We've got warehouse operators asking for a driverless dry vacuum sweeper. They run their own fleets, do their own repairs and pay for every hour a machine stands still, so wear parts must be ordinary trade items that a site fitter can change. Think mid-price and about 150 machines a year. Our shop and its usual suppliers can cut, fold, weld, machine, coat, print, cast, forge, extrude, form or mould plastic and rubber, and make circuit boards.

It should clear at least 1.1 m in one pass at 1 m/s, for three hours on a charge with about 700 W of average draw. It has to hold 20 kg of sandy dirt and keep the fine dust in. One person must be able to empty it without tools, and push it away if it dies. It works in 1.5 m aisles, passes under beams at 1.1 m and rides in a goods lift 1.4 m deep, brushes included. Empty, it mustn't weigh more than 170 kg. Floors are indoor concrete with joints, plus ramps up to 7%. It must see racks and people all round, and stop by itself before it goes over a loading dock's edge.

The sites already have charging docks. The machine backs over two rails whose tops are 97 mm above the floor, 496 mm apart between centres, for a 25.6 V battery. People will lean on the thing: take 300 N down on the roof, and a 100 N sideways knock on anything that sticks up from it.

## Design

**What the brief loads**

I size for 190 kg: the 170 kg limit plus 20 kg of dirt. On a 7% ramp with 3% rolling resistance each of two driven wheels needs 190 × 9.81 × 0.10 × 0.11 m / 2 = 10 Nm. Starting at 0.5 m/s² adds 5 Nm. A driven wheel carries up to about 800 N, and I allow three times that at floor joints. Three hours at 700 W is 2.1 kWh.

**Design decisions**

1. **Two side brushes feed a short roller.** A single roller for 1.1 m would need a body wider than that, and couldn't reach dirt along a rack's foot. Two 600 mm brushes, a 24 inch trade size, move the dirt inward to a 330 mm roller. The body stays 750 mm wide.

2. **The roller throws over its top into a high mouth.** A low mouth would spill as the hopper fills. This one starts at z 255, and about 15 litres lie below it, which is 19.5 kg at 1.3 kg/l. A roof sloping at 33° aims the dirt into it.

3. **Drive wheels at the roller, castor in front.** A tail castor, 108 mm high, won't go under a hopper whose floor is at z 103. In front, an 80 mm castor fits the wedge between the side brushes. The battery stands forward to load it. With an estimated 130 kg centred 120 mm ahead of the axle, and 20 kg of dirt 283 mm behind it, the centre stays (130 × 120 − 20 × 283) / 150 = 66 mm ahead.

4. **Gearmotors above the roller, with belts down to the wheels.** Each unit reaches 202 mm inward. Two on the axle would fill 404 of the 438 mm between the side plates and leave no roller.
   - A 250 W motor, 10:1 gearbox and 22:56 belt give 15 Nm rated and 35 Nm peak per wheel, against 10 and 15 needed.
   - The belt pulls 35 Nm / 71 mm = 490 N at peak, and 2 Nm × 10 / 28 mm = 714 N under the brake. Its working pull is 1,400 N.
   - Each hub runs on two sealed 6204 bearings on a C45 stub axle.
   - Each brake has a latching hand release, so a dead machine rolls.
   - Each belt runs down to 38 mm above the floor, where it could draw in a hand or a strap. The side plate reaches down beside it to z 31, and a pan held by two screws carries the belt guard on beneath it.

5. **One swing lowers and tips each side brush.** A flat brush throws dirt backward as well as inward. The arm's pivot leans by 16°, so a 15° swing tips the brush by about 4° and only its front outer rim presses on the floor.
   - Parking works against the spring: 4 N/mm × 40 mm × 48 mm = 7.7 Nm. The actuator gives 200 N × 95 mm = 19 Nm.
   - At work the spring holds the arm out with about 4.7 Nm, and a slot lets a wall push it in.
   - Each 60 W motor gives 5 Nm at 90 rpm.

6. **The sweeping deck lifts as one piece.** Roller, motor, tunnel and flaps turn by 13° about a shaft 180 mm ahead of the axle, which raises the roller by 41 mm. About 14 kg taken at the roller's axis needs 25 Nm, and the 500 N actuator gives at least 39 Nm. A slot lets the roller ride up over litter. An eye bolt lowers it as it wears. The upper rubber lip wipes a plate rolled about the deck's pivot, so it seals at every height. The 300 W roller motor gives 5 Nm at 500 rpm through a 6:1 belt.

7. **The hopper leaves its seal like a wedge.** Its top rises by 10° to the rear. A seal squeezed by 5 mm is free after 5 / sin 10° = 29 mm of travel, so it rubs only at the start. Above it lie a class M panel filter, a shaker and a 150 W fan on the clean side.

8. **The hood tips back and becomes the hopper's table.** Two quarter-turn locks free it. Its welded frame has two trays that line up with the hopper's runners. Two friction stays hold it: 2 × 300 N × 44 mm = 26 Nm, against about 19 Nm of weight.

9. **Lithium iron phosphate battery.** Lead-acid for 2.1 kWh, at 60% discharge and 35 Wh/kg, weighs 100 kg and takes the machine to about 208 kg. The 25.6 V, 100 Ah lithium pack weighs 22 kg.

10. **A steel skeleton under a plastic skin.** Two 5 mm side plates carry wheels, motors and deck. Hoops of 25 × 25 × 2 tube carry the roof and the scanner. Leaning with 300 N gives 300 × 656 / 4 = 49 Nm in the rear hoop, or 38 MPa. The scanner's guard stands on two steel pillars, clear of the skin.

11. **Seeing and stopping.** A roof scanner looks all round but for its guard's three fins, and 28 twin ultrasonic modules cover the front and the flanks. The front drop sensor's lens is 80.5 mm up and looks down by 11°, so it meets the floor 414 mm ahead of itself, 546 mm ahead of the trailing castor wheel. A safety relay reads both wheel encoders; on every stop it applies the brakes and cuts drive torque.

**Making 150 a year**

- Frame, deck and hood frame: S235, laser-cut, folded, bent, turned or sawn, then welded and powder coated. The 5 mm plates take their threads directly.
- Nose, panels, hood and plinth: ABS, vacuum formed and routed. Injection tools a metre long can't be paid for at this volume. Forming asks for sloped recess walls and generous screw holes.
- Sensor bezels: 28 a machine in three shapes, 4,200 a year. These do pay for injection moulds.
- Hopper: HDPE, rotationally moulded in one piece, with its openings routed. Hollow seals take up the moulding's scatter.
- Axles, shafts and hubs: turned. Bushes are seated after the welded bores are reamed.
- Grips and hood blocks: printed, 900 a year.
- Bought: motors, actuators, belts, bearings, brushes, tyres, castor, battery, filter, fan, controllers and sensors.

**Leads**

Looms follow the side plates in holders and pass over the belt guards. All the shell's leads part at three plugs behind the front hatch, so the shell lifts off without cutting a tie. The boards sit under dust covers.

**Assembly**

1. Weld the frame, deck, arms and hood frame; ream the bush seats; coat.
2. Fit gearmotors, then wheels with their axles and belts.
3. Build the deck aside, lift it in from below and pin its actuator; fit the belt guards and pans.
4. Fit brush arms, castor, strip brush and drop sensors.
5. Fit battery, rack, electronics, filter and fan.
6. Slide in the hopper; fit hood frame, stays and hood.
7. Bond and equip the shell, lower it on and join the plugs.
8. Add plinth, scanner and guard, then hatches, and the side brushes last.

**Service**

- Once its belt pan is off and its belt slackened, a wheel comes off with its axle by four screws reached through the hub.
- The roller's half shells change from below.
- A side brush hangs on three M6 screws.

**Check against the brief**

- Swept width 1.1 m: met, about 1.28 m with the brushes out. The smaller ones asked for below start at 1,144 mm, and must be changed once they are (1,144 − 1,100) / 2 = 22 mm shorter.
- 1 m/s and 7% ramps: met on torque. Riding over floor joints is to be tested, above all with the small castor.
- Three hours: 2,560 Wh / 700 W = 3.7 h; to be tested.
- 20 kg of dirt: not shown. 15 × 1.3 = 19.5 kg lie level with the mouth's lower edge, and the rest must heap up behind it. The density is assumed: it must be measured on the sites' dirt, and the filling tested.
- Fine dust: to be tested.
- Emptying by one person without tools: met for a light hopper, given the key of the hood's locks, but awkward; missed for a full one, by its weight. The open hood lies behind the machine, so a light hopper is lifted out from the side. For a full one, two hand knobs are slackened and the hood's skin comes off; the lift is then over 20 kg. Two bins side by side must halve it; a middle runner, tray and seal come with them.
- Pushing a dead machine: brakes release by hand; the force is to be tested.
- 1.5 m aisle: met for driving through, with 1,284 mm at work. Turning on the spot is missed: the parked bristles sweep a circle of about 1.58 m, so they rub on the racks. Brushes of 460 mm must cure it: 2 × (488 + 230) = 1,436 mm, with 1,284 − 140 = 1,144 mm still swept. With bristles at the same slope they must sit 70 × 0.34 = 24 mm lower to reach the floor, and a little more, or they miss a strip beside each end of the roller.
- 1.1 m beam, 1.4 m lift: met, with 978 mm high and 1,155 mm long parked.
- 170 kg: estimated at 130 to 150 kg; to be weighed.
- Charging dock: met in height and spacing. The contacts hang at z 90, 496 mm apart between centres, and are pressed in by 7 of their 14 mm. The rails' width must be asked of the buyer: the side plates reach down to z 96, 24 mm inside the rails' middle, so rails of 48 mm or more would hit them, and need the plates cut higher there.
- Seeing all round: missed low down behind the machine, where only the scanner looks, about 0.9 m up. Front and flanks are to be tested. There is no bumper behind the sensors. Two low safety scanners at opposite corners must stop it through the safety relay; their cost has to be worked out.
- Dock edge: missed down a slippery 7% ramp, where a stop from 1 m/s at a friction of 0.25 takes 100 + 1,140 = 1,240 mm; elsewhere to be tested. I estimate a stop in 370 mm at a friction of 0.5 and 545 mm at 0.25, against 546 mm seen. Slipperier floors and downhill runs need a lower speed. Near edges the safety relay must cap it at 0.6 m/s: 0.6 × 100 mm of reaction + 0.6² × 445 mm of sliding = 220 mm at 0.25. Down a 7% ramp the braking falls from 1.12 to 0.44 m/s², which makes it 60 + 410 = 470 mm.
- Roof, 300 N: met in the frame, with 38 MPa against the 235 MPa at which S235 yields; the skin is to be tested.
- Knock of 100 N: met for the scanner's guard, with 98 MPa in its pillars. They would bend at about 240 N. The aerials, lamps and stop button sit in the plastic roof and are to be tested.
- Wear parts from the trade: met for side brushes, belts, bearings and filter; missed for the rubber flaps and lips, which are cut to our own shapes. These must become straight trade rubber strip, cut on site. The roller's half shells are bought, but no stock part is named yet; one must be found, and the shaft fitted to it. A worn tyre needs a press, so a site without one swaps the wheel.
- Mid-price: not costed; parts and hours must be priced before release.

Other weak spots, which I accept where no change is named:

- The centre drop sensor, set to pass a ramp's crest, misses steps lower than about 83 mm. The side sensors see those later, so such places need a lower speed.
- An emergency stop in reverse with a full hopper lifts the nose, so reverse is held to 0.3 m/s.
- With a full hopper drawn right out, the dirt lies 558 mm behind the axle: 20 × 558 = 11,200 kg·mm against the machine's 130 × 120 = 15,600. The open hood takes part of the rest, so nobody may press down on the tail. If someone does, two steel feet under the rails catch the machine, 22 mm above the floor and 280 mm behind the axle. The open hood's skin, 42 mm up at 453 mm, has then sunk by 22 × 453 / 280 = 36 mm and hasn't landed. About the feet the machine has 130 × 400 = 52,000 kg·mm against the dirt's 20 × 278 = 5,600. A 7% ramp takes 280 × 0.07 = 20 mm of their clearance. The 2 mm left go as the tyres wear, so these must be changed before they have lost 2 mm of tread, or the feet scrape at the ramp's foot. The tyres' give under load also comes off the 2 mm and has still to be measured. The feet stand ahead of the hood's swing, and 70 mm outside the middle of the dock's rails.
- The small castor won't take kerbs.

**To do next**

The model that follows has none of these changes. All three steps hold up its release.

1. Place the scanners, the rear one clear of the hood's swing yet not hidden by the hood; settle how the relay learns of edges.
2. Divide the hopper.
3. Test how the smaller brushes press, and redraw the flaps.

design.py (build123d, millimetres) builds the pieces and their assembly, and ends with product, the parts list, where each made piece names the folder of its shop programs. Its other words: bodies: what moves as one, the first standing still; joins: how the copies of a body hold; joints: a tree, each at 0 in the pose drawn; after: joints that move first; lifts_off: kept on by its weight, or free to be pulled out; stops: copies that meet at the end of a range; loops: pins that close a linkage; couples: gears, screws, belts and cables; rolls: how it runs on the floor; springs: their two ends; cables: drawn only; order: each copy with the way it comes from, and how far; show: about six seconds of the product at work; along: threaded on before the wire is fixed; bends: pressed aside as the other moves; carries: the load of its use; yearly: how many are made in a year; spec: the ratings, loads, sizes and flows of such a product; drives: what moves each axis; tools: tool points with their payload; unit: two parts of one bought reducer or screw. Part 1 of 5:

FILE: design.py
"""Autonomous vacuum sweeper. x runs to the rear, y to the robot's right, z up from the floor under the drive axle."""
import math
from functools import cache

from build123d import *


SIDES = (-1, 1)  # left, right
CLEAR = {3: 3.4, 4: 4.5, 5: 5.5, 6: 6.6, 8: 9}  # ISO 273 clearance holes
CLINCH = {4: (5.4, 7.9, 2), 5: (6.4, 8.7, 2), 6: (8.7, 11, 4)}  # self-clinching nuts: hole, body, height
PITCH = {3: 0.5, 4: 0.7, 5: 0.8, 6: 1, 8: 1.25, 12: 1, 19: 1, 22: 1.5}
KEY_DEPTH = {4: (2.5, 1.8), 6: (3.5, 2.8)}  # DIN 6885: in the shaft, in the hub
UPRIGHT = (Align.CENTER, Align.CENTER, Align.MIN)

# Skin: control polygons (x, z) of the arch on the centre line, at the crease and at the flank
CROWN = [(-645, 60), (-638, 208), (-627, 468), (-621, 673), (-523, 872), (-254, 891), (85, 861), (367, 744), (459, 543), (493, 221), (494, 60)]
CREASE = [(-617, 60), (-610, 207), (-596, 467), (-585, 660), (-505, 831), (-253, 856), (75, 826), (348, 722), (441, 538), (476, 219), (476, 60)]
FLANK = [(-528, 60), (-524, 206), (-512, 464), (-495, 629), (-452, 741), (-233, 760), (28, 742), (278, 641), (339, 510), (379, 206), (376, 60)]
HALF_WIDTH, CREASE_Y, CREASE_BLEND, SHOULDER_BULGE = 375, 226, 18, 0.11
EDGE_Y, EDGE_RUN = 362, 18  # the rounded edge begins at EDGE_Y and runs out on the flank
WALL, HATCH_T, GLUE_GAP = 3.2, 4, 0.15
FORM_OVER = 0.12  # a formed hatch comes out up to this much thicker
SKIRT_FRONT, SKIRT_REAR = 84, 108
SKIRT = [(-560, SKIRT_FRONT), (-505, SKIRT_FRONT), (-322, 114), (-212, 88), (67, 86), (126, SKIRT_REAR), (430, SKIRT_REAR)]
HOOD_Y, SEAM, NOSE_END = 339, 3, 60  # the nose runs out at the edge of the grip's notch
HOOD_FRONT = [(-98, 0), (-89, 120), (-73, 205), (-56, 264), (-35, 307), (-12, 329), (25, HOOD_Y)]  # (x, y) of the hood's front edge
LAP, STRAP_T, STRAP_HOLES = 14, 2.2, [("front", 130), ("front", 330), ("front", 530), ("roof", -420), ("roof", -210), ("roof", 0)]
RIB_T, RIB_Y, RIB_REAR, RIB_NOTCH, RIB_SCREWS = 8, 200, -556, (96, 32), [(-570, y) for y in (-150, -60, 60, 150)]
RIB_LEADS, RIB_LEAD_D = [(x, s * y) for s in SIDES for x, y in ((-606, 63), (-595, 167))], 14
DRAW_ANGLE = 25  # nose and hood leave their tools this far above the horizontal

# Hatches and recesses
FRONT_HATCH, REAR_HATCH = (372, 302, 337), (366, 268, 358)  # width, height, height of the middle
FRONT_SCREWS, REAR_SCREWS = (170, (204, 467)), (166, (244, 475))
HATCH_R, HATCH_SINK, HATCH_LAND, HATCH_HOLE, INSERT_D = 18, 5, 34, 8, 9
HATCH_SLOPE = 13  # the recesses' sides are eased for the hot sheet
RECESS = [(-290, 226), (-362, 262), (-387, 330), (-394, 472), (-396, 595), (-378, 664), (-315, 699), (-200, 701), (-72, 688), (60, 662), (178, 617), (252, 548),
          (288, 450), (303, 338), (284, 277), (226, 250)]
SIDE_HATCH = [(-265, 266), (-321, 293), (-341, 360), (-349, 480), (-351, 585), (-338, 639), (-285, 662), (-186, 660), (-58, 646), (60, 622), (162, 583),
              (221, 520), (249, 428), (260, 346), (243, 302), (197, 285)]
SIDE_HATCH_SCREWS = [(-264, 643), (-44, 624), (182, 548), (-246, 283), (-44, 290), (209, 304)]
RECESS_Y, SIDE_HATCH_T, SIDE_HATCH_GAP, HATCH_EDGE = 353, 8, 2, 2
FUNNEL_Z, FUNNEL_MOUTH, FUNNEL_FLOOR, FUNNEL_X = 633, (190, 140, 68), (118, 80, 36), -579
LENS_D, LENS_SCREWS, LENS_PLATE_T = 50, (70, 50), 3
OVALS, OVAL_SINK = {"front": (297, 288, 44, 76), "rear": (289, 282, 56, 112)}, 6  # y, z, width, height
OVAL_DRAFTS = (30, 40)  # as routed, and on the tool, which they leave on the slant
POCKETS, POCKET_Y = [(-437, 616, 56), (296, 421, 40)], 347  # x, z, bore; floor
POCKET_CHAMFER, DENT_EDGE = 2.5, 3  # the front pocket's rim; the round at the rear one and at the notch
POCKET_LIP, VENT_PAD_T = 6, 3  # their floors are open as vents, under pads of filter foam
# Pockets, notches and ovals are formed small and routed to size, which sharpens their rims.
DENT_DRAFT, DENT_WALL, DENT_FLOOR = 1.1, 1.6, 2.5  # the tool's draft; what the router leaves of the sheet
NOTCH, NOTCH_R = [(58, 790), (77, 699), (179, 664), (262, 724)], 20
GRIP_DISH, DISH_R, DISH_DEPTH = [(77, 734), (84, 702.5), (176, 671), (202, 687.5), (141, 713.5)], 10, 14  # its top is an arc through the last point
GRIP_WALL, GRIP_LAP, GRIP_PAD = 2.5, 6, (24, 14)  # its face laps behind the notch; the pad that is bonded under the hood, across and thick

# Sensors: (y, z) on the nose, (x, z) on a flank
SONAR_PITCH, SONAR_D, SONAR_HOLE, SONAR_DEPTH = 26, 18, 19, 16
BEZEL_W, BEZEL_T, BEZEL_WALL, BEZEL_SEAT = 66, 7, 2.2, 4
BEZEL_PILOT, PLINTH_PILOT = 3, 4  # for heat-set inserts M2 and M3
BEZELS = {"Square": (31, -31, ((0, 21), (0, -21))), "Tall": (29, -43, ((0, 20), (0, -28))), "Low": (31, -18, ((0, 23), (-26, -12), (26, -12)))}  # top, bottom, screws
NOSE_SONARS = {"Square": [(158, 723), (54, 530), (160, 530), (286, 529), (291, 364)], "Tall": [(295, 191)], "Low": [(53, 104), (160, 104), (295, 104)]}
FLANK_SONARS = {"Square": [(-453, 538), (-462, 362)], "Tall": [(-465, 193)], "Low": [(-465, 114), (313, 128)]}
CAMERA_Z, CAMERA_SCREWS = 156, ((-22, 0), (22, 0))

# Roof: (x, y)
STOP_AT, AERIAL_AT, AMBER_AT, LOCK_AT = (-125, 0), (-286, 188), (-320, 300), (-3, 278)
BUTTONS_AT, LEGEND, LEGEND_HOLE = [(-124, 89), (-159, 133)], (28, 300, 1), 13
LOCK_CAM, NOSE_BUFFER, HOOD_BUFFER, SWITCH_SCREWS = 42, (STOP_AT[0], 34), (-68, 70), 38
PLINTH_X, PLINTH_SIZE, PLINTH_H, PLINTH_WALL, PLINTH_SCREWS = -397, (220, 226, 13), 10.2, 5.6, (200, 205)
PLINTH_EDGE, PLINTH_BEVEL, PEDESTAL_EDGE = 6, 13, 7  # the height of its cut edge, the width of the flat bevel above it, the radius round the pedestal
PLINTH_SCREW_H, PLINTH_PAD = 6.5, 1.5  # from the roof to the sunk screws' faces; the rubber washers under them
SCANNER_X, SCANNER_D, SCANNER_H, SCANNER_SCREWS = -392, 54, 62, [(-16, 0), (16, 0)]
PEDESTAL, PEDESTAL_Z, GUARD_FOOT_T, GUARD_TOP, GUARD_T = (88, 96, 14), 891, 3, 978, 5
GUARD_Z, CAP_Z = PEDESTAL_Z + GUARD_FOOT_T, GUARD_TOP - GUARD_T
FIN_ANGLE = 39  # the rear fins stand this far off the centre line
FRONT_FIN = [(33, GUARD_Z), (46, 904), (46, CAP_Z), (63, CAP_Z), (92, 867), (92, 860.5), (46, 878.5), (44.5, GUARD_Z)]  # (radius, z)
REAR_FIN = [(43, GUARD_Z), (55, 907), (52, CAP_Z), (69, CAP_Z), (108, 891), (56, 891), (56, GUARD_Z)]
GREEN_LAMPS = [(-31, -31), (-31, 31)]  # from the scanner's axis
SINK_D, FIN_THREAD = 6.8, 7.5  # countersink for ISO 10642 M3; depth of its thread
CAP_SCREW_R = (55, 60)  # on the front and the rear fins
PILLARS, PILLAR_HOLES = [(SCANNER_X, -36), (SCANNER_X, 36)], (20, 14)  # in the nose and in the plinth

# Frame
PLATE, SHEET = 5, 3
FRAME_Y, FRAME_FRONT, FRAME_REAR = 219, -490, 400  # inside and ends of the side plates
FRAME_OUT = FRAME_Y + PLATE
TUBE, TUBE_WALL, RAIL_Y, RAIL_Z, RAIL_X = 25, 2, 328, 173, (-290, 368)
FLOOR_TOP = RAIL_Z - TUBE / 2
FLOOR_Z, FLOOR_REAR = FLOOR_TOP - PLATE, -215
FLOOR_WINDOWS, SIDE_WINDOW = [((-376, 0), 76, 270), *(((-292, s * 272), 114, 56) for s in SIDES)], ((-310, 222), 140, 76)  # they save weight
SHELF_Z, SHELF_X, SHELF_LIP = 450, (-130, 410), 32
SHELF_KNEE, SHELF_TILT = 150, 10  # the shelf rises over the hopper, whose top meets its seal like a wedge
BULKHEAD_X, MOUTH, MOUTH_Z = 140, (330, 90), 300
HOOP_X, HOOP_FOOT = (-407, -40), (134, RAIL_Z + TUBE / 2)
HOOP_LEG, HOOP_SLOPE, HOOP_FLAT, HOOP_R = 545, 33, 190, 75
HOOP_H = HOOP_LEG + (RAIL_Y - HOOP_FLAT) * math.tan(math.radians(HOOP_SLOPE))
MAST_Z, BRACKET_Z = (foot + HOOP_H + TUBE / 2 for foot in HOOP_FOOT)
PILLAR_D, PILLAR_L = 10, round(PEDESTAL_Z - MAST_Z - 1)
HINGE_X, HINGE_Y, HOOD_SWING, WAVE_GAP = 353, 305, 90, 0.9  # a DIN 137 A M10 washer is 0.8 thick
HOOD_MOUNTS, STAY_EYE = {"hinge": (43, 20), "hood": (-121, 472)}, (-45, 45)  # from the hinge: the hood's stud in the arm's hook, its knob in the arm's fork
HOOD_BLOCK, HOOD_BLOCK_Z, BLOCK_INSERT, HOOD_LIFT = (24, 24, 44), {"hinge": (-50, 16), "hood": (-15, 74)}, (7, 12), 25  # across, ahead of and behind the mount
STUD_D = 8  # the shoulder of the hood's studs
TIE_Z, TIE_KNEE, TIE_BEND = 290, 224, 45  # the tube that ties the hinge arms is mitred round the hopper
TRAY_START, TRAY_GUIDE, TRAY_RIM, TRAY_TAIL, HOPPER_TRAVEL = 54, (68, 265), 21, 25, 275  # the runners on that tube, along them from the hinge
OUTRIGGERS = [(HOOP_X[0], 235), (150, RAIL_Z), (300, RAIL_Z)]
TAIL_FOOT, TAIL_FOOT_D = (272, 22), 20  # (x, z); the opening hood's edge comes forward to x 288
PANEL_SCREWS = [(HOOP_X[0], 329), (HOOP_X[0], 145), (-266, RAIL_Z), (34, RAIL_Z), (HINGE_X, RAIL_Z)]
POST_D, POST_HOLE, POST_Y = 14, 14.2, HINGE_Y + PLATE + WAVE_GAP
POST_L = HALF_WIDTH - WALL - POST_Y

# Wheels
WHEEL_D, WHEEL_W, TRACK, HUB_D = 220, 48, 544, 116
AXLE_Z, HUB_Y = WHEEL_D / 2, (TRACK - WHEEL_W) / 2
BEARING_BORE, BEARING_D, BEARING_W = 20, 47, 14  # 6204
BEARING_SEAT, BEARING_JOURNAL = BEARING_D - 0.02, BEARING_BORE + 0.01  # N7 and k6
HUB_BEARINGS = (2, 26)  # from the hub's inner face
AXLE_PCD, PULLEY_PCD, GEARBOX_PCD, TAKE_UP = 66, 92, 70, 6  # the gearmotor slides by TAKE_UP to tension its belt
AXLE_FLANGE, PULLEY_BORE = (76, 6), 80
DRIVE_Z, BELT_Y, BELT_W, BELT_PITCH, TEETH = 398.8, 232, 12, 8, (22, 56)  # carbon-cord belt 8M-896-12
BELT_GUARD, BELT_GUARD_Z, BELT_GUARD_SCREWS, NIP_BAR, NIP_LEAN = (124, 216, 36), 332, (146, 170), (124, 20), 8.5
BELT_PAN, PAN_SPAN, PAN_LUG = [(110, 97), (84, 97), (40, 33)], 198, 22  # (x, z) of half its upper face; between its screws; its lugs' length
RELEASE_AT, RELEASE_L, RELEASE_SWING, RELEASE_WINDOW = -170, 100, 10, (26, 130)  # the brakes' hand levers, from the gearbox's face
LOCK_WASHER_T = 1.2
CASTOR_X, CASTOR_TRAIL, CASTOR_D, CASTOR_W, CASTOR_H = -484, 20, 80, 26, 108  # it swivels in the free wedge between the side brushes and the strip
CASTOR_PLATE, CASTOR_PLATE_T, CASTOR_HOLES, CASTOR_SEAT_W = 70, 4, (52, 52), 104
FORK_Y, FORK_T = 18.2, 3  # outside of the fork's legs

# Side brushes
BRUSH_X, BRUSH_Y, BRUSH_D, BRUSH_PLATE_D, BRUSH_TOP = -360, 330, 600, 170, 89
BRUSH_LIFT, BRISTLE_GRADE = 8, 0.34  # parked, they stand level with their tips this far above the floor
BRUSH_PCD, BRUSH_PILOT, BRUSH_FLANGE_T, BRUSH_HUB_H, BRUSH_PLATE_T = 80, 30, 8, 26, 6
BRUSH_HUB_Z = BRUSH_TOP + BRUSH_FLANGE_T - BRUSH_HUB_H
GEARCASE, BRUSH_MOTOR, GEARCASE_SCREWS = (80, 44, 22), (44, 88), [(x, s * 13) for x in (-22, -56) for s in SIDES]  # from shaft to motor, width, height
# Each arm's pivot leans away from its brush. Swung out by ARM_SWING, the brush has tipped by 4 degrees: its front outer arc sweeps, the rest stays off the floor.
ARM_ANGLE, ARM_LEAN, ARM_SWING, ARM_Z, ARM_KNEE, ARM_HEEL = 60, 16, 15, 102, 116, 36  # from the brush to the bend, and on to the pivot
ARM_BOSS_Z, ARM_BOSS_L, LEVER_Z, LEVER_TURN, LEVER_W = -4, 48, 31, 25, 46  # along the pivot from the arm's underside
ARM_ACTUATOR_L, ARM_THROATS, MOTOR_ROOM = 184, (21, 42), 66  # with its rod out; its two forks; the motor's slot in the floor plate
PIVOT_BRACKET, ANCHOR_BRACKET, ANCHOR_SPAN = (34, 40), (28, 24), 52  # from the hole to the leg, and width; from the actuator's eye to the spring's post
SPRING_L, SPRING_D, SPRING_WIRE, ANCHOR_D, ANCHOR_NECK, ANCHOR_H = 185, 20, 3, 12, 8, 13
PIVOT_D, BUSH_D, BUSH_FLANGE, SLEEVE_D, SLEEVE_WALL = 16, 20, 2, 25, 3  # of brush arms and deck
END_PLAY = 0.5  # of the same, which are welded
STRIP_X, STRIP_W, STRIP_Z, STRIP_SCREWS = -547, 400, 100, (-150, -75, 75, 150)
STRIP_FOOT, STRIP_FOOT_SCREW = 27, 19  # its bracket's

# Sweeping deck as it works; it stands raised by LIFT
DECK_PIVOT, LIFT, CHEEK_Y, TUNNEL_T = (-180, 125), 13, 180, 2
CHEEK_OUT = CHEEK_Y + SHEET
ROLLER_D, ROLLER_Z, ROLLER_MOTOR, ROLLER_PULLEYS, ROLLER_BELT_Y = 200, 97, (-125, 225), (22, 132), 194  # the floor bends the tufts by 3; they are drawn straight
HOUSING_PCD, ROLLER_MOTOR_PCD, ROLLER_SHAFT_D, SHELL_SCREWS, SHELL_SEAT = 74, 64, 25, (-150, 150), 23
ROLLER_L, HOUSING_T, HOUSING_FLATS, BEARING_PLAY = 330, 7, 64, 4  # a wave spring behind the right bearing takes up the welded deck's width
FLAP_T, FLAP_TOP, FLAP_SLOT = 4, 9, 30  # the flaps go up in their slots as the deck is let down: by 6 in front and 24 behind
FLAP_Z, FLAP_GAP = (54, 62), (17, 1)  # front, rear: the screw row, and the gap to the floor
FLAPS = {"Long": (358, (-140, 0, 140)), "Short": (58, (-19, 19))}  # a clamp strip's length and screws
SIDE_STRIPS = [(-77, 49), (77, FLAP_Z[1])]
SIDE_FLAP = [(-108, FLAP_GAP[0]), (-72, FLAP_GAP[1]), (108, FLAP_GAP[1]), (108, 71), (47, 71), (47, 66), (31, 47), (-31, 47), (-47, 58), (-108, 58)]  # notched for the bearing housing
TUNNEL_KNEE, TUNNEL_SLOPE, ROOF_L, SILL_KNEE = (-108, 173), 33, 258, (108, 104)
LIP_H, TUNNEL_LIP, SILL_LIP = 52, (80, 26), (55, 15)  # slope of the flange that carries a lip, and the run from its knee to the screws
THROAT_R, THROAT_END, FENCE_GAP = 389, 55, 2  # the upper lip wipes a plate that is curved about the deck's pivot, the lower one the bulkhead level with that pivot
FENCE = [(BULKHEAD_X, 110), (BULKHEAD_X, 360), (92, 417), (76, 431), (76, 300), (124, 150), (124, 110)]
CHEEK = [(-116, 35), (116, 53), (134, 104), (135, 150), (114, 313), (114, 376), (106, 380), (98, 318), (-50, 219), (-100, 272), (-172, 272), (-172, 185),
         (-202, 140), (-202, 105), (-116, 75)]
LUG_H, ACTUATOR_X, ACTUATOR_Y, EYE_DROP, EYE_BOLT = 28, -80, 76, 30, (55, 9)  # the eye bolt lets the roller down by 15 more as it wears
LIFT_EYE, STROKE, DECK_FLOAT = (-59, 250), 25, 12  # the whole stroke is LIFT; the slot in the lug lets the roller ride up by 20
SHROUD_W, SHROUD_R, MOTOR_WINDOW, COVER_AT, COVER_SCREWS = 28, 42, (-155, 250), (-155, 228), 130

# Hopper, filter and fan
GASKET_T, GASKET_W, SEAL = 12, 20, 9  # soft closed-cell EPDM sponge, squeezed by 25% to SEAL
BULB_W, BULB_H, BULB_GAP = 21, 17, 12  # hollow seals, squeezed by 5, take up the moulded hopper's 1%
HOPPER_X, HOPPER_Z = (BULKHEAD_X + SHEET + BULB_GAP, SHELF_X[1] + WAVE_GAP - 0.1), (103, SHELF_Z - BULB_GAP)  # 15 litres lie below the mouth
HOPPER_W, HOPPER_WALL, HOPPER_R = 426, 4, 16  # 3 a side between the runners
HOPPER_BEADS, REAR_BEAD, BEAD_R, BEAD_DEPTH = (142, 205), 280, 12, 4  # they stiffen its walls
HOLD_Z, HOLD_DEPTH, HOLD_H, HOLD_R = 380, 28, 44, 8  # a hand hold along each side: the full hopper hangs level from them
HANDLE_Z, HANDLE_SPAN, HANDLE_H = 330, 140, 30
FILTER_X, FILTER, AIRWAY = 283, (230, 370, 48), (190, 330)  # the hopper's top and all above it are measured before the shelf's tilt
HOPPER_LAND = 30  # its top opening ends so much short of the airway: the seal is free after 29 of travel, and the edge reaches its crown after 41
HOPPER_OPENING, HOPPER_OPENING_X = (AIRWAY[0] - HOPPER_LAND, AIRWAY[1]), FILTER_X - HOPPER_LAND / 2
OPENING_R, SHAKER_FRAME_T = 12, 4
FILTER_TOP = SHELF_Z + SHEET + SEAL + FILTER[2]  # filter and shaker frame float between two gaskets
BOX_Z, BOX_H, BOX_FLANGE, KNOBS = FILTER_TOP + SHAKER_FRAME_T + SEAL, 55, (234, 414, 20), (140, 386)
FAN_Y, FAN_PCD, FAN_INLET, SHAKER_Y, SHAKER_SCREWS = -50, 190, 100, 100, 70
SHAKER_LEAD, LEAD_HOLE = (-65, SHAKER_Y), 10
SHELF_GRADE = math.tan(math.radians(SHELF_TILT))
SHELF_RISE = (SHELF_X[1] - SHELF_KNEE) * SHELF_GRADE
TILTED = Pos(SHELF_KNEE, 0, SHELF_Z) * Rot(0, -SHELF_TILT, 0) * Pos(-SHELF_KNEE, 0, -SHELF_Z)
LATCH_Z, LATCH_LIP_Y = SHELF_Z + SHELF_RISE + 20, 170

# Electrics
BATTERY_X, BATTERY, ROD_Y = -330, (180, 380, 250), 204
BATTERY_TOP = FLOOR_TOP + TUNNEL_T + BATTERY[2]
RACK_PLAY = 0.5  # a side, between the side plates
RACK_X, RACK, RACK_SCREWS = -442, (2 * (FRAME_Y - RACK_PLAY), 400, 55), (-150, -60, 60, 150)  # its front face; width, height, depth
RACK_ROW, RACK_SIDE_SCREWS = 32, (25, 85)  # its screws stand so far ahead of that face; those that brace it to the side plates, so far above the floor plate
UNITS = {  # size, places (y, z) on the rack, places (x, y) on the shelf under the hood
    "Computer": ((160, 105, 55), [(110, 505)], []), "Traction controller": ((150, 105, 42), [(-110, 505)], []),
    "Safety relay": ((68, 90, 70), [(156, 236)], []),  # on a piece of DIN rail, drawn as its flange
    "Contactor": ((40, 56, 52), [(-165, 240), (-90, 240)], []), "Isolator": ((52, 60, 40), [], [(16, 110)]),
    "Main fuse": ((30, 90, 30), [], [(16, -125)]), "Logic fuse": ((30, 60, 30), [], [(16, 185)]), "Board fuse": ((30, 60, 30), [(-20, 199)], []),
    "Charge diode": ((50, 70, 30), [], [(-75, 160)]), "Sounder": ((40, 56, 30), [], [(-80, -60)]), "Shell plug": ((54, 54, 24), [(66, 199), (66, 257)], []),
    "Roof plug": ((54, 54, 24), [(-16, 257)], []),
}
BOARD_COVER, BOARD_COVER_FLANGE, BOARD_COVER_SCREWS, BOARD_COVER_T, ENTRY_D = (184, 124, 66), (204, 162, 10), (140, 148), 2, 50
BOARD_COVERS_AT = [(s * 105, 368) for s in SIDES]  # over the driver board, and over the four sonar boards
DRIVER_BOARD, DRIVER_AT, DRIVER_HOLES = (170, 110), BOARD_COVERS_AT[0], [(x, y) for x in (-80, 0, 80) for y in (-50, 50)]
SONAR_BOARD, SONAR_BOARD_HOLES = (84, 54), [(x, y) for x in (-38, 38) for y in (-23, 23)]
SONAR_BOARDS_AT = [(BOARD_COVERS_AT[1][0] + 43 * i, BOARD_COVERS_AT[1][1] + 28 * j) for i in SIDES for j in SIDES]
STANDOFF, BOARD_T = 12, 1.6
CABLE_HOLE, CABLE_HOLE_D, HOLDERS_AT, ROOF_LOOM_Y = (-160, 365), 40, [(-330, 295), (-122, 420), (150, 300)], 100
NOSE_HOLDERS, NOSE_LOOM_Y = [("front", 640), ("roof", -380)], 130  # the shell's leads are held on the shell alone
FLANK_CLIPS, CLIP, CLIP_EYE = [(250, 195), (-20, 195), (-350, 195), (-436, 420)], (19, 19, 2), 6
SOCKETS = [(x, y) for y in (-42, -26) for x in range(-64, 65, 16)]  # of the computer and the traction controller
RELAY_LEADS = ("left brake", "right brake", "brake feed", "torque off", "left encoder", "right encoder", "left count", "right count", "contactor 1", "contactor 2",
               "plus", "minus", "stop", "reset", "scanner", "hood", "computer", *(f"drop {n}" for n in range(1, 6)))
RELAY_SOCKETS = dict(zip(RELAY_LEADS, ((x, y) for y in range(35, -36, -14) for x in range(-24, 25, 16))))
PLUG_ENTRY, PLUG_ENTRY_Y = (50, 18), 14  # the frame's leads enter the socket above, the shell's the plug below
CHANNELS = ("roller", "fan", "right brush", "left brush", "shaker", "lamps")
DRIVER_PLUGS = {"supply": (-63, -31), **{name: (20 * k - 44, -18) for k, name in enumerate(CHANNELS)}, "lift": (62, 44), "right arm": (78, 4), "left arm": (78, -8),
                "bus": (-55, 46)}
SONAR_PLUGS, SONAR_BUS = [(x, y) for y in (-19, 19) for x in (-24, -8, 8, 24)], [(-35, 0), (35, 0)]
# The shoes hang at z 90, behind and below all else in their lanes. A dock's rails, 97 high, press them in by 7 of 14, pass 11 under the hood and end short of the drop brackets.
CONTACT_AT, CONTACT_SCREWS, CONTACT_FOOT = (335, 124), 70, 4
# Three drop sensors look under the skirt at the floor beyond the brushes, ahead of each wheel; two look down behind the drive wheels.
# Each is set on the finished robot, 5% beyond the floor as it falls away at the crest of a 4.6 degree ramp
DROP_FRONT, DROP_REAR = [(-596, 0, 0), (-570, -236, 28), (-570, 236, -28)], (215, 112)  # lenses: x, y and splay; x, z
DROP_FAR, DROP_NEAR = (75, 11, 16), (68.5, 27, 13.5)  # ahead of the castor, and elsewhere: from the plate to the lens, the beam's angle to it, the bracket beyond
DROP_BODY, DROP_HOLES = (32, 12, 20), [(s * 12.7, -4) for s in SIDES]  # the trade's miniature sensor housing, M3 at 25.4
DROP_BRACKET, DROP_SCREWS, DROP_LEAD = (54, 28, -17), [(-12, 22), (-36, 22)], 50  # width, foot and middle; from the lens


# ---------------------------------------------------------------- the skin

def arch(polygon, u):
    """The point at u (0 to 1) of the cubic B-spline of a control polygon."""
    spans = len(polygon) - 3
    k = min(max(int(u * spans), 0), spans - 1)
    knot = lambda i: min(max(i - 3, 0), spans) / spans
    d = [complex(*p) for p in polygon[k:k + 4]]
    for r in (1, 2, 3):
        for j in range(3, r - 1, -1):
            share = (u - knot(j + k)) / (knot(j + k + 4 - r) - knot(j + k))
            d[j] = (1 - share) * d[j - 1] + share * d[j]
    return d[3]


def outside(u, y):
    """x + iz of the skin: a crowned band, a blended crease and a shoulder."""
    y, start, width = abs(y), CREASE_Y - CREASE_BLEND, HALF_WIDTH - CREASE_Y
    fall = lambda s: s - SHOULDER_BULGE * s * (1 - s)
    t = min(max((y - start) / (2 * CREASE_BLEND), 0), 1)
    crown = 1 - (1 - (min(y, start) / CREASE_Y) ** 2) * (1 - t) ** 2
    shoulder = fall(max(y - CREASE_Y, CREASE_BLEND) / width) * t * t
    a, b, c = (arch(p, u) for p in (CROWN, CREASE, FLANK))
    return a + (b - a) * crown + (c - b) * shoulder


def slope(u, y):
    """The outward direction in the section, and how fast the skin falls toward +y."""
    along = outside(u + 1e-4, y) - outside(u - 1e-4, y)
    out = 1j * along / abs(along)
    return out, ((outside(u, y - 0.05) - outside(u, y + 0.05)) / out).real * 10


def skin(u, y, depth=0):
    out, fall = slope(u, y) if depth else (0, 0)
    p = outside(u, y) - out * depth * math.hypot(1, fall)
    return Vector(p.real, y, p.imag)


def skin_plane(face, y, at, depth=0):
    """The tangent plane on the "front" or "rear" at height at, or on the "roof" at x = at; its z points out."""
    low, high = {"front": (0, 0.45), "roof": (0.25, 0.8), "rear": (1, 0.55)}[face]
    for _ in range(22):
        u = (low + high) / 2
        p = skin(u, y, depth)
        low, high = (u, high) if (p.X if face == "roof" else p.Z) < at else (low, u)
    out, fall = slope(u, y)
    normal = Vector(out.real, fall, out.imag).normalized()
    across = Vector(0, 1, 0).cross(normal) if face == "roof" else Vector(0, 0, 1).cross(normal)
    return Plane(p, x_dir=across, z_dir=normal)


def flank_plane(side, x, z, y=HALF_WIDTH):
    return Plane((x, side * y, z), x_dir=(-side, 0, 0), z_dir=(0, side, 0))


def across(y):
    """A sketch plane with coordinates (x, z) at y; it extrudes toward -y."""
    return Plane.XZ.offset(-y)


def arch_wire(point):
    steps = [k / 32 for k in range(-1, 34)]
    points = [point(u) for u in steps]
    return Wire([Edge.make_spline(points, parameters=steps), Edge.make_line(points[-1], points[0])])


def band(stations, depth):
    return Solid.make_loft([arch_wire(lambda u: skin(u, y, depth)) for y in stations])


@cache
def crown_body(depth):
    edge = CREASE_Y - CREASE_BLEND
    return band((-edge, 0, edge), depth)


@cache
def shoulder_body(depth, side, end=EDGE_Y):
    start = CREASE_Y + CREASE_BLEND
    return band([side * (start + (end - start) * k / 3) for k in range(4)], depth)


@cache
def middle_body(depth, end):
    """All within the skin less depth, from y = -end to end."""
    creases = [band([s * (CREASE_Y + CREASE_BLEND * k / 2) for k in range(-2, 3)], depth) for s in SIDES]
    return crown_body(depth).fuse(*creases, *(shoulder_body(depth, s, end) for s in SIDES), glue=True, tol=1e-4).solid()


def edge_point(u, t, depth):
    """The rounded edge from the left shoulder (t = 0) to the flank (t = 1)."""
    a, b = outside(u, EDGE_Y), arch(FLANK, u)
    c = b + (b - a) / abs(b - a) * EDGE_RUN
    out, rise = slope(u, EDGE_Y)[0], HALF_WIDTH - EDGE_Y
    lean = math.atan2(-(((b - a) * (1 - t) + (c - b) * t) / out).real, rise * (1 - t))
    p = a * (1 - t) ** 2 + 2 * b * t * (1 - t) + c * t * t - out * depth * math.cos(lean)
    return Vector(p.real, -(HALF_WIDTH - rise * (1 - t) ** 2 - depth * math.sin(lean)), p.imag)


@cache
def flank_body(depth, reach=40):
    """The left end of the skin, from under the hood's edge outward."""
    wires = [arch_wire(lambda u: skin(u, -y, depth)) for y in range(EDGE_Y - reach, EDGE_Y, 8)]
    return Solid.make_loft(wires + [arch_wire(lambda u: edge_point(u, k / 5, depth)) for k in range(6)])


def rounded_ring(width, height, radius, grow=0):
    """Points a + ib round a rounded rectangle, four to each corner and side."""
    a, b, points = width / 2 - radius, height / 2 - radius, []
    corners = [[complex(*c) + (radius + grow) * 1j ** (k + n / 4) for n in range(5)] for k, c in enumerate(((a, b), (-a, b), (-a, -b), (a, -b)))]
    for this, following in zip(corners, corners[1:] + corners[:1]):
        points += this[:4] + [this[4] + (following[0] - this[4]) * n / 4 for n in range(4)]
    return points


def ring_wire(points):
    closed, span = points + points[:1], len(points) // 8
    return Wire([Edge.make_spline(closed[k:k + span + 1], parameters=list(range(span + 1))) for k in range(0, len(points), span)])


def basin(mouth, floor, place, wall, out, blend=0.5):
    """A formed slope from one ring to another, blended at both ends, as a plug that runs on along out. place(point, share of the depth) lays it out;
    with wall, it is the sheet's inner side."""
    def ring(t):
        a, b = (min(max(v, 0), blend) for v in (t, 1 - t))
        eased = (min(max(t, blend), 1 - blend) - blend / 2 + (a * a - b * b) / (2 * blend)) / (1 - blend)
        return [place(p + (q - p) * t, 0.2 * t + 0.8 * eased) for p, q in zip(mouth, floor)]

    def sheet(t):
        here, before, after = ring(t), ring(t - 0.01), ring(t + 0.01)
        around = [(b - p).normalized() + (p - a).normalized() for a, p, b in zip(here[-1:] + here, here, here[1:] + here)]
        normals = [(b - a).cross(run).normalized() for a, b, run in zip(before, after, around)]
        return [p - n * math.copysign(1, n.dot(out)) * wall for p, n in zip(here, normals)]

    out = Vector(out)
    rings = [sheet(k / 8) for k in range(-1, 10)]
    heights = [p.dot(out) for p in rings[0] + rings[-1]]
    wires = [ring_wire(points) for points in rings]
    lid, foot = (ring_wire([p + out * (height - p.dot(out)) for p in points])
                 for points, height in ((rings[0], max(heights) + 40), (rings[-1], min(heights) - 10)))
    sides = Shell.make_loft([lid, wires[0]], True), Shell.make_loft(wires), Shell.make_loft([wires[-1], foot], True)
    return Solid(Shell([Face(lid), *(face for side in sides for face in side.faces()), Face(foot)]))


def hatch_dent(face, hatch, wall):
    """A hatch's recess, which follows the skin. With wall, the bulge that it leaves inside."""
    width, height, z = hatch
    floor = (width + 3, height + 3, HATCH_R + 1)
    place = lambda p, share: skin_plane(face, p.real, z + p.imag).offset(-HATCH_SINK * share).origin
    plug = basin(rounded_ring(*floor, HATCH_SLOPE), rounded_ring(*floor), place, wall, skin_plane(face, 0, z).z_dir)
    return plug.cut(crown_body(HATCH_SINK + wall))


def funnel(wall):
    """The funnel round the head lamp."""
    def place(p, share):
        x, y, z = skin_plane("front", p.real, FUNNEL_Z + p.imag).origin
        return Vector(x + (FUNNEL_X - x) * share, y, z)

    return basin(rounded_ring(*FUNNEL_MOUTH), rounded_ring(*FUNNEL_FLOOR), place, wall, (-1, 0, 0)).split(lens_plane().offset(-wall))


def rod(plane, d, start, end):
    """A cylinder along a plane's normal."""
    return Solid.make_cylinder(d / 2, end - start, plane.offset(start))


def drills(holes, depth=WALL):
    return [rod(plane, d, -depth - 3, 3) for plane, d in holes]


def beside(plane, a, b):
    return Plane(plane.from_local_coords((a, b, 0)), x_dir=plane.x_dir, z_dir=plane.z_dir)


def level(x, y, z):
    return Plane((x, y, z), x_dir=(1, 0, 0), z_dir=(0, 0, 1))


@cache
def nose_sonars(kind):
    return [skin_plane("front", s * y, z) for s in SIDES for y, z in NOSE_SONARS[kind]]


def flank_sonars(kind, side):
    return [flank_plane(side, x, z) for x, z in FLANK_SONARS[kind]]


def sonar_holes(kind, planes):
    return [(beside(p, s * SONAR_PITCH / 2, 0), SONAR_HOLE) for p in planes for s in SIDES] + [(beside(p, *at), BEZEL_PILOT) for p in planes
                                                                                               for at in BEZELS[kind][2]]


def roof_pair(at):
    return [skin_plane("roof", s * at[1], at[0]) for s in SIDES]


def hatch_seats(face):
    y, heights = FRONT_SCREWS if face == "front" else REAR_SCREWS
    return [skin_plane(face, s * y, z).offset(-HATCH_SINK) for s in SIDES for z in heights]


def lens_plane():
    return Plane((FUNNEL_X, 0, FUNNEL_Z), x_dir=(0, -1, 0), z_dir=(-1, 0, 0))


def grid(a, b):
    return [(i * a / 2, j * b / 2) for i in SIDES for j in SIDES]


def plinth_seats():
    return [skin_plane("roof", b, PLINTH_X + a) for a, b in grid(*PLINTH_SCREWS)]


def mast_holes(d):
    """Places and sizes of the holes for the pillars, which are d, and for the leads of scanner and green lamps."""
    return [*((at, d) for at in PILLARS), ((SCANNER_X, 0), 16), *(((SCANNER_X + x, y), 6) for x, y in GREEN_LAMPS)]


def nose_holes():
    camera = skin_plane("front", 0, CAMERA_Z)
    holes = [h for kind in BEZELS for h in sonar_holes(kind, nose_sonars(kind))]
    holes += [(camera, 25), *((beside(camera, *at), BEZEL_PILOT) for at in CAMERA_SCREWS), (lens_plane(), 22.3)]
    holes += [(p, INSERT_D) for p in hatch_seats("front") + [beside(lens_plane(), *at) for at in grid(*LENS_SCREWS)]]
    holes += [(skin_plane("roof", 0, STOP_AT[0]), 22.3)]  # IEC 60947-5-1 panel hole
    holes += [(p, 12.2) for at in (AERIAL_AT, AMBER_AT, *BUTTONS_AT) for p in roof_pair(at)]
    holes += [(skin_plane("roof", y, x), d) for (x, y), d in mast_holes(PILLAR_HOLES[0])]
    return holes + [(p, PLINTH_PILOT) for p in plinth_seats()]


def hood_holes():
    return [(p, INSERT_D) for p in hatch_seats("rear")] + [(p, 19.2) for p in roof_pair(LOCK_AT)]


def hood_edge(gap):
    """The hood's front edge seen from above, moved forward by gap."""
    return alongside(faired([(x, -y) for x, y in HOOD_FRONT[:0:-1]] + HOOD_FRONT, (-1, 0.05), (1, 0.05)), gap)


def hood_plan(gap):
    edge = hood_edge(gap)
    x, y, _ = edge @ 1
    with BuildSketch() as plan:
        with BuildLine():
            add(edge)
            Polyline((x, y), (x + 20, y + 1), (600, y + 1), (600, -y - 1), (x + 20, -y - 1), (x, -y))
        make_face()
    return plan.sketch


def notch_outline(grow):
    with BuildSketch() as notch:
        Polygon(*NOTCH, align=None)
        fillet(vertices(), NOTCH_R)
        offset(amount=grow)
    return notch.sketch


def notch_plug(grow, draft):
    widen = lambda y: grow + (y - HOOD_Y - SEAM) * math.tan(math.radians(draft))
    return Solid.make_loft([across(-y) * notch_outline(widen(y)).wire() for y in (CREASE_Y, HALF_WIDTH + 15)], True)


def dish_plan(width, height):
    return (SlotOverall(height, width, rotation=90, mode=Mode.PRIVATE) if height > width else Circle(width / 2, mode=Mode.PRIVATE)).face()


def dish_plug(seat, width, height, depth, draft, radius=0):
    """A round or oval hollow whose mouth has these sizes at the seat."""
    less = 2 * depth * math.tan(math.radians(draft))
    floor = Pos(0, 0, -depth) * dish_plan(width - less, height - less)
    with BuildPart() as plug:
        extrude(floor, depth + 6, taper=-draft)
        if radius:
            fillet(edges().group_by(Axis.Z)[0], radius)
    return (seat * plug.part).solid()


def panel_plugs(grow=0, deeper=0, draft=0):
    """The left panel's notch and pockets; grown, the bulges that they leave inside."""
    depth = HALF_WIDTH - POCKET_Y
    more = 2 * (grow + depth * math.tan(math.radians(draft)))
    return [notch_plug(grow, draft), *(dish_plug(flank_plane(-1, x, z), d + more, d + more, depth + deeper, draft, deeper) for x, z, d in POCKETS)]


def dented(form, plug):
    """A form less the plug, with the rim rounded."""
    before, sides, box, form = form.shell(), plug.shell(), plug.bounding_box(), form.cut(plug).solid()
    back = before.bounding_box().max.Y - 1
    on_rim = lambda p: p.Y < back and all(a < v < b for a, v, b in zip(box.min, p, box.max)) and sides.distance_to(p) + before.distance_to(p) < 0.02
    return form.fillet(DENT_EDGE, [edge for edge in form.edges() if on_rim(edge @ 0.5)])


def hatch_outline(hatch):
    with BuildSketch() as outline:
        with Locations((0, hatch[2])):
            RectangleRounded(hatch[0], hatch[1], HATCH_R)
    return outline.sketch


def oval_seats(face):
    return [skin_plane(face, s * OVALS[face][0], OVALS[face][1]) for s in SIDES]


def oval_plugs(face, wall):
    """The hollows; with wall, the bulges that they leave inside."""
    width, height = (size + 2.25 * wall for size in OVALS[face][2:])
    return [dish_plug(seat, width, height, OVAL_SINK + DENT_FLOOR * (wall > 0), OVAL_DRAFTS[wall > 0], wall) for seat in oval_seats(face)]


def end_trim(face):
    """What the router takes from the nose or hood: all below the skirt, and the hatch's opening."""
    skirt, (width, height, middle) = (SKIRT_FRONT, FRONT_HATCH) if face == "front" else (SKIRT_REAR, REAR_HATCH)
    with BuildSketch() as trim:
        Rectangle(2 * HALF_WIDTH, 2 * skirt)
        with Locations((0, middle)):
            RectangleRounded(width - 2 * HATCH_LAND, height - 2 * HATCH_LAND, HATCH_R)
    return trim.sketch


@cache
def nose_form(wall, end):
    """The nose's outside (wall = 0) or its inside, which is the forming tool."""
    return middle_body(wall, end).cut(*oval_plugs("front", wall), hatch_dent("front", FRONT_HATCH, wall), funnel(wall))


@cache
def hood_form(wall, end):
    return middle_body(wall, end).cut(*oval_plugs("rear", wall), hatch_dent("rear", REAR_HATCH, wall))


def make_nose():
    outer, inner = nose_form(0, EDGE_Y), nose_form(WALL, EDGE_Y + 4)
    with BuildPart() as nose:
        add(outer)
        add(inner, mode=Mode.SUBTRACT)
        with Locations((NOSE_END, 0, 0)):
            Box(800, 800, 950, align=(Align.MAX, Align.CENTER, Align.MIN), mode=Mode.INTERSECT)
        extrude(Plane.XY.offset(-10) * hood_plan(SEAM), 970, dir=(0, 0, 1), mode=Mode.SUBTRACT)
        add(drills(nose_holes()), mode=Mode.SUBTRACT)
        extrude(Plane.YZ * end_trim("front"), -700, mode=Mode.SUBTRACT)
    return nose.part


def make_hood():
    outer, inner = hood_form(0, HOOD_Y), hood_form(WALL, HOOD_Y + 4)
    with BuildPart() as hood:
        add(outer)
        add(inner, mode=Mode.SUBTRACT)
        extrude(hood_plan(0), 950, dir=(0, 0, 1), mode=Mode.INTERSECT)
        extrude(Plane.YZ * end_trim("rear"), 700, mode=Mode.SUBTRACT)
        add(drills(hood_holes()), mode=Mode.SUBTRACT)
    return hood.part


def end_hatch(face, size):
    outer, inner = crown_body(HATCH_SINK - HATCH_T), crown_body(HATCH_SINK)
    with BuildPart() as hatch:
        extrude(Plane.YZ * hatch_outline(size), -700 if face == "front" else 700)
        add(outer, mode=Mode.INTERSECT)
        add(inner, mode=Mode.SUBTRACT)
        add(drills([(p.offset(HATCH_T), HATCH_HOLE) for p in hatch_seats(face)]), mode=Mode.SUBTRACT)
    return hatch.part


def make_front_hatch():
    return end_hatch("front", FRONT_HATCH)


def make_rear_hatch():
    return end_hatch("rear", REAR_HATCH)


def faired(points, start, end):
    """A spline through points that leaves and arrives in the directions given."""
    runs = [0]
    for a, b in zip(points, points[1:]):
        runs.append(runs[-1] + math.dist(a, b))
    return Edge.make_spline([Vector(p) for p in points], [Vector(start).normalized(), Vector(end).normalized()], parameters=runs, scale=False)


def alongside(curve, distance):
    """A curve's parallel on its left."""
    steps = [k / 60 for k in range(61)]
    return Edge.make_spline([curve @ t + (curve % t).rotate(Axis.Z, 90) * distance for t in steps], parameters=steps)


def side_curve(points, grow):
    sill = Vector(points[-1]) - Vector(points[0])
    return alongside(faired(points[::-1], sill, sill), -grow)


def side_outline(points, grow=0):
    """A side hatch's or recess's outline: a spline over a straight sill."""
    curve = side_curve(points, grow)
    return Face(Wire([curve, Edge.make_line(curve @ 1, curve @ 0)]))


def side_ring(points, grow):
    curve = side_curve(points, grow)
    return [complex(p.X, p.Y) for p in [curve @ (k / 70) for k in range(70)] + [curve @ 1 + (curve @ 0 - curve @ 1) * k / 10 for k in range(10)]]


@cache
def side_recess(wall):
    """The bevelled recess of the left hatch; with wall, the bulge that it leaves inside."""
    place = lambda p, share: Vector(p.real, (HALF_WIDTH - RECESS_Y) * share - HALF_WIDTH, p.imag)
    return basin(side_ring(RECESS, 3), side_ring(SIDE_HATCH, SIDE_HATCH_GAP), place, wall, (0, -1, 0), 0.25).split(across(wall - RECESS_Y))


def side_holes(side):
    holes = [h for kind in BEZELS for h in sonar_holes(kind, flank_sonars(kind, side))]
    return holes + [(flank_plane(side, *at), HATCH_HOLE) for at in PANEL_SCREWS] + [(flank_plane(side, *at, RECESS_Y), INSERT_D) for at in SIDE_HATCH_SCREWS]


def side_trim():
    """What the router takes from a side panel: all below the skirt, and the hatch's opening."""
    with BuildSketch() as trim:
        Polygon((-300, 305), (222, 328), (190, 510), (40, 592), (-315, 618), align=None)
        fillet(vertices(), 50)
        Polygon((SKIRT[0][0], -60), (SKIRT[-1][0], -60), *SKIRT[::-1], align=None)
        fillet([v for v in vertices() if SKIRT[0][0] < v.X < SKIRT[-1][0] and v.Y < RAIL_Z], 30)
    return trim.sketch


def panel_form(wall, reach=40):
    """The left panel's outside (wall = 0) or its inside, which is the forming tool."""
    form = flank_body(wall, reach).cut(side_recess(wall)).solid()
    if wall:
        return form.cut(*panel_plugs(DENT_WALL, DENT_FLOOR, DENT_DRAFT)).solid()
    (notch, front, rear), (x, z, d) = panel_plugs(), POCKETS[0]
    mouth = dish_plug(flank_plane(-1, x, z), d + 2 * POCKET_CHAMFER, d + 2 * POCKET_CHAMFER, 2 * POCKET_CHAMFER, 45)
    return dented(dented(form, notch), rear).cut(front.fuse(mouth)).solid()

@cache
def make_left_panel():
    outer, inner = panel_form(0), panel_form(WALL)
    with BuildPart() as panel:
        add(outer)
        split(bisect_by=across(-HOOD_Y - SEAM))
        with BuildSketch(across(-EDGE_Y - GLUE_GAP)):
            with Locations((NOSE_END, 0)):
                Rectangle(700, 900, align=(Align.MAX, Align.MIN))
            add(side_outline(RECESS, 20), mode=Mode.SUBTRACT)
            holes([POCKETS[0][:2]], POCKETS[0][2] + 20)
        extrude(amount=40, dir=(0, 1, 0), mode=Mode.SUBTRACT)
        add(inner, mode=Mode.SUBTRACT)
        extrude(Plane.XZ * side_trim(), 400, dir=(0, -1, 0), mode=Mode.SUBTRACT)
        add(drills(side_holes(-1)), mode=Mode.SUBTRACT)
        add(drills([(flank_plane(-1, x, z, POCKET_Y), d - 2 * POCKET_LIP) for x, z, d in POCKETS]), mode=Mode.SUBTRACT)
    return panel.part


def mirrored(left):
    with BuildPart() as right:
        add(left)
        mirror(about=Plane.XZ, mode=Mode.REPLACE)
    return right.part


def make_right_panel():
    return mirrored(make_left_panel())


# ---------------------------------------------------------------- common features

def holes(places, d):
    with Locations(*places):
        Circle(d / 2, mode=Mode.SUBTRACT)


def window(at, width, height, radius):
    with Locations(at):
        RectangleRounded(width, height, radius, mode=Mode.SUBTRACT)


def disc(d, start, end, places=((0, 0),), mode=Mode.ADD):
    with Locations(*[(*at, start) for at in places]):
        Cylinder(d / 2, end - start, align=UPRIGHT, mode=mode)


def bore(d, start, end, places=((0, 0),)):
    disc(d, start, end, places, Mode.SUBTRACT)


def block(width, depth, start, end, places=((0, 0),), mode=Mode.ADD):
    with Locations(*[(*at, start) for at in places]):
        Box(width, depth, end - start, align=UPRIGHT, mode=mode)


def keyway(d, key, start, end):
    """DIN 6885 keyway in a hub, toward +x."""
    block(2 * KEY_DEPTH[key][1], key, start, end, [(d / 2, 0)], Mode.SUBTRACT)


def key_radius(d, key):
    """From a shaft's axis to the middle of its key."""
    return (d + key) / 2 - KEY_DEPTH[key][0]


def key_seat(d, key, length, z):
    """DIN 6885 seat in a shaft, toward +x."""
    with BuildPart() as seat:
        with BuildSketch(Plane.YZ.offset(d / 2 - KEY_DEPTH[key][0])):
            with Locations((0, z)):
                SlotOverall(length, key, rotation=90)
        extrude(amount=key)
    return seat.part


def polar(radius, angle, about=(0, 0)):
    return about[0] + radius * math.cos(math.radians(angle)), about[1] + radius * math.sin(math.radians(angle))


def bolt_circle(d, about=(0, 0), count=4):
    return [polar(d / 2, (k + 0.5) * 360 / count, about) for k in range(count)]


def turned(*profile):
    """A revolve about z of (diameter, z) corners."""
    with BuildPart() as piece:
        with BuildSketch(Plane.XZ):
            Polygon(*[(d / 2, z) for d, z in profile], align=None)
        revolve(axis=Axis.Z)
    return piece.part


def bar(d, length, edge=0.5):
    return turned((0, 0), (d - 2 * edge, 0), (d, edge), (d, length - edge), (d - 2 * edge, length), (0, length))


def tapped(piece, d, *ends):
    """A turned piece with blind threads on its axis; ends are (z, way)."""
    with BuildPart() as drilled:
        add(piece)
        for z, way in ends:
            bore(d, *sorted((z, z + way * 2.5 * d)))
            bore(d - PITCH[d], *sorted((z, z + way * 3 * d)))
    return drilled.part


def make_vent_pad(d):
    with BuildPart() as pad:
        disc(d, 0, VENT_PAD_T)
    return pad.part


def make_ring(inside, outside_d, height):
    return turned((inside, 0), (outside_d, 0), (outside_d, height), (inside, height))


def bent(corners, thickness, width, plane=Plane.XZ):
    """Sheet bent along a line of corners, the metal on its left, with an inner radius of one thickness."""
    line = [complex(*c) for c in corners]
    ways = [(b - a) / abs(b - a) for a, b in zip(line, line[1:])]
    pairs = list(zip([ways[0], *ways], [*ways, ways[-1]]))
    other = [p + 1j * thickness * (a + b) / (1 + (b / a).real) for p, (a, b) in zip(line, pairs)]
    with BuildPart() as sheet:
        with BuildSketch(plane):
            Polygon(*[(p.real, p.imag) for p in line + other[::-1]], align=None)
            for p, q, (a, b) in list(zip(line, other, pairs))[1:-1]:
                for corner, radius in zip((q, p) if (b / a).imag > 0 else (p, q), (thickness, 2 * thickness)):
                    fillet(vertices().sort_by_distance((corner.real, corner.imag, 0))[0], radius)
        extrude(amount=width / 2, both=True)
    return sheet.part


def flat_plate(corners, thickness, radius=0):
    with BuildPart() as plate:
        with BuildSketch():
            Polygon(*corners, align=None)
            if radius:
                fillet(vertices(), radius)
        extrude(amount=thickness, dir=(0, 0, 1))
    return plate.part


def aim(point, way, x_dir=None):
    """A place whose z points that way."""
    return Plane(point, x_dir=x_dir or ((0, 1, 0) if abs(way[0]) == 1 else (1, 0, 0)), z_dir=way).location


# ---------------------------------------------------------------- covers and their fittings

def side_hatch(flip):
    sections = [Plane.XY.offset(z) * side_outline(SIDE_HATCH, -inset) for z, inset in ((0, 0), (SIDE_HATCH_T - HATCH_EDGE, 0), (SIDE_HATCH_T, HATCH_EDGE))]
    with BuildPart() as hatch:
        loft(sections, ruled=True)
        bore(HATCH_HOLE, 0, SIDE_HATCH_T, SIDE_HATCH_SCREWS)
        if flip:
            mirror(about=Plane.YZ, mode=Mode.REPLACE)
    return hatch.part


def make_left_hatch():
    return side_hatch(False)


def make_right_hatch():
    return side_hatch(True)


def dish_outline(grow=0):
    *corners, crest = GRIP_DISH
    with BuildSketch() as dish:
        with BuildLine():
            Polyline(*corners)
            ThreePointArc(corners[-1], crest, corners[0])
        make_face()
        fillet(vertices(), DISH_R)
        if grow:
            offset(amount=grow)
    return dish.sketch


def grip_dish(wall):
    with BuildPart() as dish:
        extrude(across(DISH_DEPTH + wall - HOOD_Y) * dish_outline(wall), DISH_DEPTH + wall, dir=(0, -1, 0))
        fillet(edges().group_by(Axis.Y)[-1], DISH_R - 3 + wall)
    return dish.part


@cache
def make_left_grip():
    """A finger dish that hangs under the hood's edge and closes the back of the panel's notch."""
    (width, thickness), under, face = GRIP_PAD, WALL + GLUE_GAP, across(-HOOD_Y) * notch_outline(GRIP_LAP)
    below_hood, below_pad, bowl, hollow = shoulder_body(under, -1), shoulder_body(under + thickness, -1), grip_dish(GRIP_WALL), grip_dish(0)
    with BuildPart() as grip:
        extrude(face, width, dir=(0, 1, 0))
        add(below_pad, mode=Mode.SUBTRACT)
        split(bisect_by=Plane.YZ.offset(GRIP_DISH[3][0]), keep=Keep.BOTTOM)
        extrude(face, GRIP_WALL, dir=(0, 1, 0))
        add(bowl)
        add(hollow, mode=Mode.SUBTRACT)
        add(below_hood, mode=Mode.INTERSECT)
    return grip.part


def make_right_grip():
    return mirrored(make_left_grip())


def strap_plan():
    """A seam strap, seen from the side: all outside the flat flank, from the skirt to the nose's end."""
    points = [edge_point(k / 32, 0.9, WALL) for k in range(22)]
    with BuildSketch() as plan:
        with BuildLine():
            inner = Spline(*[(p.X, p.Z) for p in points])
            Polyline(inner @ 1, (points[-1].X, 900), (-700, 900), (-700, points[0].Z), inner @ 0)
        make_face()
        with Locations((NOSE_END, SKIRT_FRONT + LAP)):
            Rectangle(800, 900, align=(Align.MAX, Align.MIN), mode=Mode.INTERSECT)
    return plan.sketch


def strap_holes(side):
    """It is screwed to the router's plate through these; later they show that the glue has spread."""
    return [(skin_plane(face, side * (EDGE_Y - 8), at, WALL + GLUE_GAP), CLEAR[4]) for face, at in STRAP_HOLES]


@cache
def make_left_strap():
    """Bonded inside across the seam, it laps nose and panel by 24 each."""
    outer, inner = flank_body(WALL + GLUE_GAP), flank_body(WALL + GLUE_GAP + STRAP_T)
    with BuildPart() as strap:
        extrude(across(-HOOD_Y - SEAM) * strap_plan(), 50, dir=(0, -1, 0))
        add(outer, mode=Mode.INTERSECT)
        add(inner, mode=Mode.SUBTRACT)
        add(drills(strap_holes(-1)), mode=Mode.SUBTRACT)
    return strap.part


def make_right_strap():
    return mirrored(make_left_strap())


def make_nose_rib():
    """Bonded into the nose and screwed to the floor plate, it hands a collision to the frame."""
    front = [skin_plane("front", y, FLOOR_TOP + RIB_T, WALL + 0.05).origin for y in range(-RIB_Y, RIB_Y + 1, RIB_Y // 4)]
    with BuildPart() as rib:
        with BuildSketch():
            with BuildLine():
                edge = Spline(*[(p.X, p.Y) for p in front])
                Polyline(edge @ 1, (RIB_REAR, RIB_Y), (RIB_REAR, -RIB_Y), edge @ 0)
            make_face()
            window(tuple(edge @ 0.5)[:2], *RIB_NOTCH, 8)
            holes(RIB_SCREWS, INSERT_D)
            holes(RIB_LEADS, RIB_LEAD_D)
        extrude(amount=RIB_T, dir=(0, 0, 1))
    return rib.part


LEGEND_SEAT = skin_plane("roof", 0, BUTTONS_AT[1][0])
LEGEND_BUTTON = LEGEND_SEAT.to_local_coords(roof_pair(BUTTONS_AT[1])[1].origin)


def legend_arc():
    """The roof under the legend plate: its radius, and the angle from the middle to either end."""
    _, y, z = LEGEND_BUTTON
    radius = round((y * y + z * z) / (-2 * z))
    return radius, math.degrees(LEGEND[1] / 2 / radius)


def make_legend_plate():
    """The strip ahead of the stop button, without its lettering."""
    (width, _, t), (radius, angle) = LEGEND, legend_arc()
    axis = Axis((0, 0, -radius), (1, 0, 0))
    with BuildPart() as plate:
        with BuildSketch(Plane.XZ, mode=Mode.PRIVATE) as profile:
            Rectangle(width, t, align=(Align.CENTER, Align.MIN))
        revolve(profile.sketch.rotate(axis, -angle), axis, 2 * angle)
        add([LEGEND_SEAT.to_local_coords(hole) for hole in drills([(p, LEGEND_HOLE) for p in roof_pair(BUTTONS_AT[1])])], mode=Mode.SUBTRACT)
    return plate.part


def hood_mount(kind):
    return HINGE_X + HOOD_MOUNTS[kind][0], RAIL_Z + HOOD_MOUNTS[kind][1]


@cache
def make_hood_block(kind, side):
    """Bonded into the hood, it takes the insert for a stud or a knob."""
    if side > 0:
        return mirrored(make_hood_block(kind, -1))
    (x, z), (width, ahead, back), (low, high) = hood_mount(kind), HOOD_BLOCK, HOOD_BLOCK_Z[kind]
    with BuildPart() as pad:
        block(ahead + back, width, z + low, z + high, [(x + (back - ahead) / 2, width / 2 - HINGE_Y)])
        add(shoulder_body(WALL + 0.1, -1), mode=Mode.INTERSECT)
        chamfer(faces().sort_by(Axis.Y)[-1].edges(), 1.5)
        add(rod(flank_plane(-1, x, z, HINGE_Y), BLOCK_INSERT[0], -BLOCK_INSERT[1] - 2, 0), mode=Mode.SUBTRACT)
    return pad.part


TRAY_X = HINGE_X + RAIL_Z - HOPPER_Z[0]  # with the hood open, this face lies level with the hopper's bottom
TIE_X = TRAY_X + SHEET + TUBE / 2
TIE_TUBES = {"Hood tie": (2 * TIE_KNEE, TIE_BEND / 2, -TIE_BEND / 2),  # length, and the mitres at start and end
             "Tie leg": ((HINGE_Y - TIE_KNEE) / math.cos(math.radians(TIE_BEND)), TIE_BEND / 2, TIE_BEND)}


def make_hinge_arm():
    """Its ear takes the stay; its tail comes up under the rear outrigger and stops the open hood. The hood drops into its hook and its fork."""
    with BuildPart() as arm:
        with BuildSketch():
            Polygon((-15, -12), (TUBE / 2, -30), (TUBE / 2, -58), (38, -58), (38, -12), (56, 4), (56, 36), (38, 36), (28, 134), (0, 230), (-4, 345),
                    (-34, 428), (-100, 490), (-137, 490), (-137, 456), (-98, 456), (-55, 415), (-29, 340), (-28, 140), (-14, 56), (-56, 56), (-56, 34), (-30, 34),
                    (-15, 12), align=None)
            fillet(vertices(), 4)
            for (x, z), width in zip(HOOD_MOUNTS.values(), (CLEAR[8], CLEAR[6])):
                with Locations((x, z + HOOD_LIFT / 2)):
                    SlotCenterToCenter(HOOD_LIFT, width, rotation=90, mode=Mode.SUBTRACT)
            holes([(0, 0)], 10.2)
            holes([STAY_EYE], 8.2)
        extrude(amount=PLATE)
    return arm.part
